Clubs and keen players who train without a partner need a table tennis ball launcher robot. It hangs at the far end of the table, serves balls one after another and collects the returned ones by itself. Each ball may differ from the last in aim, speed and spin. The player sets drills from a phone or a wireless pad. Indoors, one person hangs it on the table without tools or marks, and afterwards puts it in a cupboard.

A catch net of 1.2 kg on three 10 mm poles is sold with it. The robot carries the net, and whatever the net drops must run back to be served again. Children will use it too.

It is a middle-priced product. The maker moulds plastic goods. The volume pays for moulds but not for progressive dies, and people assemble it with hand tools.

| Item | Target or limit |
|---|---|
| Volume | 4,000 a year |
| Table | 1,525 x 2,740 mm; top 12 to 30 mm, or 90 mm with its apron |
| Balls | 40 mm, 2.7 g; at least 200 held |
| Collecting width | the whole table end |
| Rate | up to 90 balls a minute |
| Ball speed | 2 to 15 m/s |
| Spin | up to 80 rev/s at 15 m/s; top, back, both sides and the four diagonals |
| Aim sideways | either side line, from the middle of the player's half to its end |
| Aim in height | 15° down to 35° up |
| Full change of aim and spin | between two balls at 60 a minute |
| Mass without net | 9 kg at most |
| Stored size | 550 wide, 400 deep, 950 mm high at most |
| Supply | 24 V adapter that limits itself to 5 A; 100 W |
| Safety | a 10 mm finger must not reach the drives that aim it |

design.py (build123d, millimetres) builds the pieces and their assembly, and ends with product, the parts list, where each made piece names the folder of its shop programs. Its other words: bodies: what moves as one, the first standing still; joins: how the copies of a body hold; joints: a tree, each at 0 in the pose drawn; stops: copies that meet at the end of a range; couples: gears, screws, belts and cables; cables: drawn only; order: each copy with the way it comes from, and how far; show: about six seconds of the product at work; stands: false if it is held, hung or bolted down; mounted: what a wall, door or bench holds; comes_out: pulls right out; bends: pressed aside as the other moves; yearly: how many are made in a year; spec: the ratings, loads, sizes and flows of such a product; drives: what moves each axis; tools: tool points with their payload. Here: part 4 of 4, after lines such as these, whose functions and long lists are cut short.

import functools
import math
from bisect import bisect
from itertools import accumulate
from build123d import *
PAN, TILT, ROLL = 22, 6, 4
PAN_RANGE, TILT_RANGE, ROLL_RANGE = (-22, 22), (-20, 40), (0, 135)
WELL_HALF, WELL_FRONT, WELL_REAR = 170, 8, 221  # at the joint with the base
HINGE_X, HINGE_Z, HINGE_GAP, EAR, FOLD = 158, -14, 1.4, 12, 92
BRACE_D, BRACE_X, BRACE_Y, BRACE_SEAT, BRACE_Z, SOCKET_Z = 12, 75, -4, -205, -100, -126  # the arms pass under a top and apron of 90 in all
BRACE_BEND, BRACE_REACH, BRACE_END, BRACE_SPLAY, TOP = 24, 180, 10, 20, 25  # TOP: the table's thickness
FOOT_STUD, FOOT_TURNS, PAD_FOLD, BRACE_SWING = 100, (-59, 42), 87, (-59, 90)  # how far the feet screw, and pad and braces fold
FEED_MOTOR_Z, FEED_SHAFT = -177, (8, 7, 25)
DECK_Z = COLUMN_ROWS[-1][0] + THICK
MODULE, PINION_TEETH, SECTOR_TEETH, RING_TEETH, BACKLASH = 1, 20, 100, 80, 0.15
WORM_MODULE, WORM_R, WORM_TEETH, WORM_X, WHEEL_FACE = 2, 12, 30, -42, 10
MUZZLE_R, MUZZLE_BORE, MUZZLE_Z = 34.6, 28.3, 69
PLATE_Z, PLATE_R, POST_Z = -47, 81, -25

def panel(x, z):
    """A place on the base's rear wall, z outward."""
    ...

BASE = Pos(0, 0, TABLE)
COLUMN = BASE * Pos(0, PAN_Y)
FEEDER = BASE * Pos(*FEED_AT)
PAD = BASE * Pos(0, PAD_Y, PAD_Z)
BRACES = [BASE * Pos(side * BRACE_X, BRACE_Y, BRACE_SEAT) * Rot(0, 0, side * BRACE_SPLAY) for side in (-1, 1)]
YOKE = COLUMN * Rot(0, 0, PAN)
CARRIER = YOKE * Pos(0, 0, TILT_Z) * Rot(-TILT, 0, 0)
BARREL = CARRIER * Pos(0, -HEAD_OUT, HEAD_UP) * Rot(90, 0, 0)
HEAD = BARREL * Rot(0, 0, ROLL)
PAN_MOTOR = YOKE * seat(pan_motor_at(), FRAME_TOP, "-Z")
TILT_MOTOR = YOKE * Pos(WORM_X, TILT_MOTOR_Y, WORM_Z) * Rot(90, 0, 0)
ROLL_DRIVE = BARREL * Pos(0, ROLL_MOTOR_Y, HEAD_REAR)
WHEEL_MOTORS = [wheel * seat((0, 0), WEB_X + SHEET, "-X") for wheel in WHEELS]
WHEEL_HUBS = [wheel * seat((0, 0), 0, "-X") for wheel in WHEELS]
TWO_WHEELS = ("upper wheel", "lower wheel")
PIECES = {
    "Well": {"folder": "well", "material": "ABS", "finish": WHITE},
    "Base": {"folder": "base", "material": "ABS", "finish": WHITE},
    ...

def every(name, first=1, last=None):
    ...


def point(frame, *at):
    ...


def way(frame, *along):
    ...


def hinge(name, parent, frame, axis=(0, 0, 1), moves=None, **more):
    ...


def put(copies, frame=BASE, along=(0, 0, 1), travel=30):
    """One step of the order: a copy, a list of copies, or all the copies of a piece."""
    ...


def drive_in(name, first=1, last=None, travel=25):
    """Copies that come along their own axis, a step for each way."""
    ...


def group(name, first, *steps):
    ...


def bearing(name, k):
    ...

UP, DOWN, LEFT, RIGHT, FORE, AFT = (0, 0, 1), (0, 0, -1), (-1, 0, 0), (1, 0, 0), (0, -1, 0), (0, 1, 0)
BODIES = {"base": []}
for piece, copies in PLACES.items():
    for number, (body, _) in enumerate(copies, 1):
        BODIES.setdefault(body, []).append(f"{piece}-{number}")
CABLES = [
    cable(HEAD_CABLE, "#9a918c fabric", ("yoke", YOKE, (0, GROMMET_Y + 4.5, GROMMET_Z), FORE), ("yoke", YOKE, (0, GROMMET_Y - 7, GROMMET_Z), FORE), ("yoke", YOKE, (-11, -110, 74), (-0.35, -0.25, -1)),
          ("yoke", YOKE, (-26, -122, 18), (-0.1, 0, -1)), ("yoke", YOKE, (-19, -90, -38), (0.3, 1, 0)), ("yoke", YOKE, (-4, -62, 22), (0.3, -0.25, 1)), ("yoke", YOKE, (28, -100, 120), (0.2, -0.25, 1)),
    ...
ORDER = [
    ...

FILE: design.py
    group("column", "Column front-1", put("Column insert", along=AFT), *drive_in("Insert screw"), put("Column rear", along=AFT), *drive_in("Column screw", travel=60)),
    put("@column", travel=110),
    group("pan housing", "Pan housing-1", put(bearing("Spindle bearing", 2), along=DOWN), put("Bearing spacer-1"), put(bearing("Spindle bearing", 1)), put("Deck nut"),
          put("Pan sector"), *drive_in("Sector screw"), put("Home sensor-1"), *drive_in("Pan sensor screw")),
    group("tilt drive", "Worm bracket-1", put("Bracket dowel", along=DOWN), put("Worm", travel=50), put(bearing("Worm bearing", 1), TILT_MOTOR), put(["Stepper-2", "Stepper rotor-2"], TILT_MOTOR, DOWN),
          *drive_in("Tilt motor screw", travel=12), *drive_in("Worm screw"), *drive_in("Worm set screw", travel=12)),
    group("yoke", "Yoke frame-1", put("Edge guard"), put("Home sensor-2", YOKE, RIGHT), *drive_in("Tilt sensor screw"), put("Spindle-1", along=DOWN), put("Neck"), *drive_in("Spindle screw", 1, 4),
          put(["Stepper-1", "Stepper rotor-1"]), *drive_in("Pan motor screw"), put("Pinion-1", along=DOWN), *drive_in("Pan magnet"),
          {"put": ["@tilt drive"], "path": [[0, 0, 4], [120 * v for v in way(YOKE, *AFT)]]}, *drive_in("Bracket screw"), put("Tongue"), *drive_in("Tongue screw"),
          put("Yoke bowl", along=DOWN, travel=80), *drive_in("Yoke screw"), put("Grommet-1", YOKE, FORE),
          put("@pan housing", along=DOWN, travel=45), put("Retaining ring-1", along=DOWN, travel=20), put("Tie rod", along=DOWN, travel=20)),  # the circlip goes on in the open, before the column hides it
    put("@yoke", travel=170), *drive_in("Tie washer"), *drive_in("Tie nut"),
    group("ring", "Ring gear-1", put("Roll magnet", HEAD)),
    group("wheel frame", "Wheel frame-1", put(bearing("Spindle bearing", 3), HEAD, DOWN), put("Bearing spacer-2", HEAD), put(bearing("Spindle bearing", 4), HEAD), put("@ring", HEAD, DOWN), *drive_in("Ring gear screw"),
          put("Head rear", HEAD, DOWN, 60), *drive_in("Rear shell screw")),
    *[group(f"wheel {k}", f"Wheel hub-{k}", put(f"Tread-{k}", hub)) for k, hub in enumerate(WHEEL_HUBS, 1)],
    *[group(name, f"Motor plate-{k}", put([f"Wheel motor-{k}", f"Wheel motor rotor-{k}"], motor, DOWN, 40), *drive_in("Wheel motor screw", 2 * k - 1, 2 * k),
            put(f"@wheel {k}", motor), *drive_in("Wheel set screw", k, k)) for k, (name, motor) in enumerate(zip(TWO_WHEELS, WHEEL_MOTORS), 1)],
    group("face", "Face disc-1", put(["Upper lens-1", "Lower lens-1"], HEAD, DOWN), put("Light board", HEAD, DOWN), *drive_in("Light board screw"), put("Muzzle ring", HEAD, DOWN), put("Barrel", HEAD, DOWN),
          *drive_in("Muzzle screw"), put(["Beam sender-1", "Beam receiver-1"], HEAD, DOWN), *drive_in("Beam screw")),
    group("head front", "Head front-1", put("@face", HEAD, travel=100), *drive_in("Face screw")),
    group("roll drive", "Roll disc-1", put(["Roll motor-1", "Roll motor shaft-1"], BARREL, DOWN), *drive_in("Roll motor screw"), put("Pinion-2", BARREL), put("Home sensor-3", BARREL), *drive_in("Roll sensor screw"), *drive_in("Roll sensor nut", travel=15)),
    group("worm wheel", "Worm wheel-1", put("Tilt magnet", CARRIER, LEFT)),
    group("carrier", "Right carrier-1", put("Carrier dowel", CARRIER, LEFT), put("Left carrier", CARRIER, LEFT), *drive_in("Carrier screw"), put(bearing("Tilt bearing", 1), CARRIER, LEFT), put(bearing("Tilt bearing", 2), CARRIER, RIGHT),
          put("@roll drive", BARREL, travel=60), put("Spindle-2", BARREL), *drive_in("Spindle screw", 5, travel=14), put("Left hood", CARRIER, LEFT, 60), put("Right hood", CARRIER, RIGHT, 60), *drive_in("Hood screw"),
          put("@worm wheel", CARRIER, LEFT), *drive_in("Worm wheel screw"),
          put("@wheel frame", HEAD, travel=50), put("Retaining ring-2", HEAD, travel=15), put("Ball stop", HEAD), *drive_in("Ball stop screw"), put("Driver board", HEAD), *drive_in("Driver board screw"),
          put("@upper wheel", HEAD, travel=50), put("@lower wheel", HEAD, travel=50), *drive_in("Motor plate screw"), put("Grommet-2", HEAD), put("@head front", HEAD, travel=70), *drive_in("Shell screw", travel=60)),
    put("@carrier", travel=80), put("Tilt pin-1", YOKE, LEFT), put("Tilt pin-2", YOKE, RIGHT), *drive_in("Pin screw"),
    put("Left cover", YOKE, LEFT, 90), put("Right cover", YOKE, RIGHT, 90), *drive_in("Cover screw"), put("Left cheek", YOKE, LEFT), put("Right cheek", YOKE, RIGHT),
    group("channel", "Right channel-1", put("Check leaf", along=RIGHT), *drive_in("Leaf screw"), put("Left channel", along=LEFT), *drive_in("Channel screw")),
    put("@channel", along=DOWN, travel=200), *drive_in("Channel foot screw"),
    group("drum", "Feed hub-1", put("Feed drum", along=DOWN, travel=45), *drive_in("Stirring spring")),
    group("feeder", "Feed bowl-1", put(["Feed motor-1", "Feed motor shaft-1"], along=DOWN), *drive_in("Feed motor screw"), put("Feed wall", travel=60), put("@drum", travel=60)),
    put("@feeder", along=DOWN, travel=70), *drive_in("Bowl screw"),
    group("base", "Base-1", put("Main board"), *drive_in("Main board screw"), *drive_in("Jack"), put("Jack nut", BASE * panel(0, 0), DOWN), *drive_in("Power switch"), put("Pairing key", BASE * panel(0, 0), DOWN), *drive_in("Key nut"),
          put("Status lamp", BASE * panel(0, 0), DOWN), put("Rubber foot", along=DOWN)),
    put("@base", along=DOWN, travel=130), *drive_in("Base screw", travel=130),
    *[group(name, f"{name.capitalize()}-1", *drive_in("Friction ring", k, k + 1)) for name, k in (("left trough", 1), ("right trough", 3))],
    put("@left trough", along=LEFT, travel=40), put("@right trough", along=RIGHT, travel=40), *drive_in("Hinge screw"), *drive_in("Hinge nut", travel=15),
    group("pad", "Table pad-1", put("Sole", along=DOWN), put("Friction ring-5", along=LEFT), put("Friction ring-6", along=RIGHT)), put("@pad"), *drive_in("Pad bolt", travel=115), *drive_in("Pad nut"),
    put("Brace", travel=82), *drive_in("Levelling foot", travel=45),
]

product = {
    "name": "Table tennis robot",
    "yearly": 4000,
    "pieces": PIECES,
    "bodies": BODIES,
    "joins": [
        ["Sole-1", "Table pad-1", "glue"], ["Feed wall-1", "Feed bowl-1", "glue"], ["Feed drum-1", "Feed hub-1", "overmould"], ["Feed hub-1", "Feed motor shaft-1", "press"],
        *[[spring, "Feed hub-1", "press"] for spring in every("Stirring spring")], *[[foot, "Base-1", "glue"] for foot in every("Rubber foot")],
        ["Power switch-1", "Base-1", "snap"], ["Status lamp-1", "Base-1", "glue"],
        *[[f"Spindle bearing outer-{k}", "Pan housing-1" if k < 3 else "Wheel frame-1", "press"] for k in range(1, 5)],
        ["Retaining ring-1", "Spindle-1", "snap"], ["Retaining ring-2", "Spindle-2", "snap"],
        ["Pinion-1", "Stepper rotor-1", "press"], ["Pinion-2", "Roll motor shaft-1", "press"], ["Worm bearing outer-1", "Worm bracket-1", "press"],
        ["Tilt bearing outer-1", "Left carrier-1", "press"], ["Tilt bearing outer-2", "Right carrier-1", "press"],
        ["Pan magnet-1", "Yoke frame-1", "glue"], ["Tilt magnet-1", "Worm wheel-1", "press"], ["Roll magnet-1", "Ring gear-1", "press"],
        *[[pin, "Worm bracket-1", "press"] for pin in every("Bracket dowel")], *[[pin, "Right carrier-1", "press"] for pin in every("Carrier dowel")],
        *[[f"Friction ring-{k + 1}", piece, "press"] for k, piece in enumerate(2 * ["Left trough-1"] + 2 * ["Right trough-1"] + 2 * ["Table pad-1"])],
        ["Grommet-1", "Yoke bowl-1", "snap"], ["Edge guard-1", "Yoke frame-1", "snap"], ["Left cheek-1", "Left cover-1", "snap"], ["Right cheek-1", "Right cover-1", "snap"],
        ["Tread-1", "Wheel hub-1", "overmould"], ["Tread-2", "Wheel hub-2", "overmould"],
    ],
    "joints": [
        hinge("feed", "base", FEEDER * Pos(0, 0, FEED_MOTOR_Z), DOWN),
        hinge("pan", "base", COLUMN * Pos(0, 0, DECK_Z), moves="yoke", range=[a - PAN for a in PAN_RANGE]),
        hinge("tilt", "yoke", CARRIER, LEFT, "carrier", range=[a - TILT for a in TILT_RANGE]),
        hinge("roll", "carrier", BARREL * Pos(0, 0, PLATE_Z), moves="head", range=[a - ROLL for a in ROLL_RANGE]),
        *[hinge(name, "head", hub) for name, hub in zip(TWO_WHEELS, WHEEL_HUBS)],
        hinge("pan rotor", "yoke", PAN_MOTOR, DOWN), hinge("tilt rotor", "yoke", TILT_MOTOR), hinge("roll rotor", "carrier", ROLL_DRIVE),
        *[hinge(name, "base", BASE * Pos(side * HINGE_X, WELL_FRONT, HINGE_Z), (0, -side, 0), range=[0, FOLD], after={"pan": -PAN}, holds_by=[f"Friction ring-{side + 2}", "Well-1"])
          for name, side in (("left trough", -1), ("right trough", 1))],  # the rings keep a folded trough upright; lowered, it lies on its stop
        hinge("pad", "base", PAD, RIGHT, range=[0, PAD_FOLD], holds_by=["Friction ring-5", "Well-1"]),
        *[hinge(f"{name} brace", "base", brace, (0, 0, side), range=[a - BRACE_SPLAY for a in BRACE_SWING], lifts_off=True) for name, side, brace in zip(("left", "right"), (-1, 1), BRACES)],
        *[{**hinge(f"{name} foot", f"{name} brace", brace * Pos(0, -BRACE_REACH, BRACE_Z - BRACE_SEAT)), "type": "screw", "pitch": 1, "range": [360 * turns for turns in FOOT_TURNS], "comes_out": True} for name, brace in zip(("left", "right"), BRACES)],
    ],
    # Pan and roll also have hard stops, OVERRUN past each end, which the controller never reaches; the worm holds the tilt
    "stops": [{"joint": "left trough", "at": 0, "between": ["Left trough-1", "Well-1"]}, {"joint": "right trough", "at": 0, "between": ["Right trough-1", "Well-1"]}, {"joint": "pad", "at": 0, "between": ["Table pad-1", "Well-1"]}],
    "couples": [
        {"follows": "pan rotor", "drive": "pan", "ratio": SECTOR_TEETH / PINION_TEETH, "between": ["Pinion-1", "Pan sector-1"]},
        {"follows": "tilt rotor", "drive": "tilt", "ratio": -WORM_TEETH, "between": ["Worm-1", "Worm wheel-1"]},
        {"follows": "roll rotor", "drive": "roll", "ratio": -RING_TEETH / PINION_TEETH, "between": ["Pinion-2", "Ring gear-1"]},
    ],
    "bends": [[tongue, half] for tongue in every("Tongue") for half in ("Left carrier-1", "Right carrier-1")],
    "drives": [
        # Rated: at full speed, with 95% left after a spur stage and 34% after the greased worm
        {"joint": "feed", "by": ["Feed motor-1", "Feed motor shaft-1"], "rated": 1, "peak": 2, "speed": 480},
        {"joint": "pan", "by": ["Stepper-1", "Stepper rotor-1"], "rated": 1.2, "peak": 1.8, "speed": 120},
        {"joint": "tilt", "by": ["Stepper-2", "Stepper rotor-2"], "rated": 3, "peak": 4, "speed": 120},
        {"joint": "roll", "by": ["Roll motor-1", "Roll motor shaft-1"], "rated": 0.4, "peak": 0.6, "speed": 270},
        *[{"joint": name, "by": [f"Wheel motor-{k}", f"Wheel motor rotor-{k}"], "rated": 0.03, "peak": 0.045, "speed": 60000} for k, name in enumerate(TWO_WHEELS, 1)],
    ],
    "tools": [{"on": "Muzzle ring-1", "at": point(HEAD, 0, 0, MUZZLE_Z), "payload_kg": 0.0027}],
    "cables": CABLES,
    "order": ORDER,
    "show": [
        {"move": {"pan": -44, "tilt": -20, "feed": 200, "upper wheel": 1440, "lower wheel": 1440}, "seconds": 1.5},
        {"move": {"pan": -22, "tilt": 32, "roll": 86, "feed": 400, "upper wheel": 2880, "lower wheel": 2160}, "seconds": 1.5},
        {"move": {"pan": -5, "tilt": 5, "roll": 41, "feed": 560, "upper wheel": 3600, "lower wheel": 3600}, "seconds": 1.2},
        {"move": {"pan": 0, "tilt": 0, "roll": 0, "feed": 720, "upper wheel": 5040, "lower wheel": 5040}, "seconds": 1.8},
    ],
    "stands": False,
    "mounted": ["Sole-1", *every("Levelling foot")],
    "spec": {"grams": 7800, "volts": 24, "watts": 100},
}
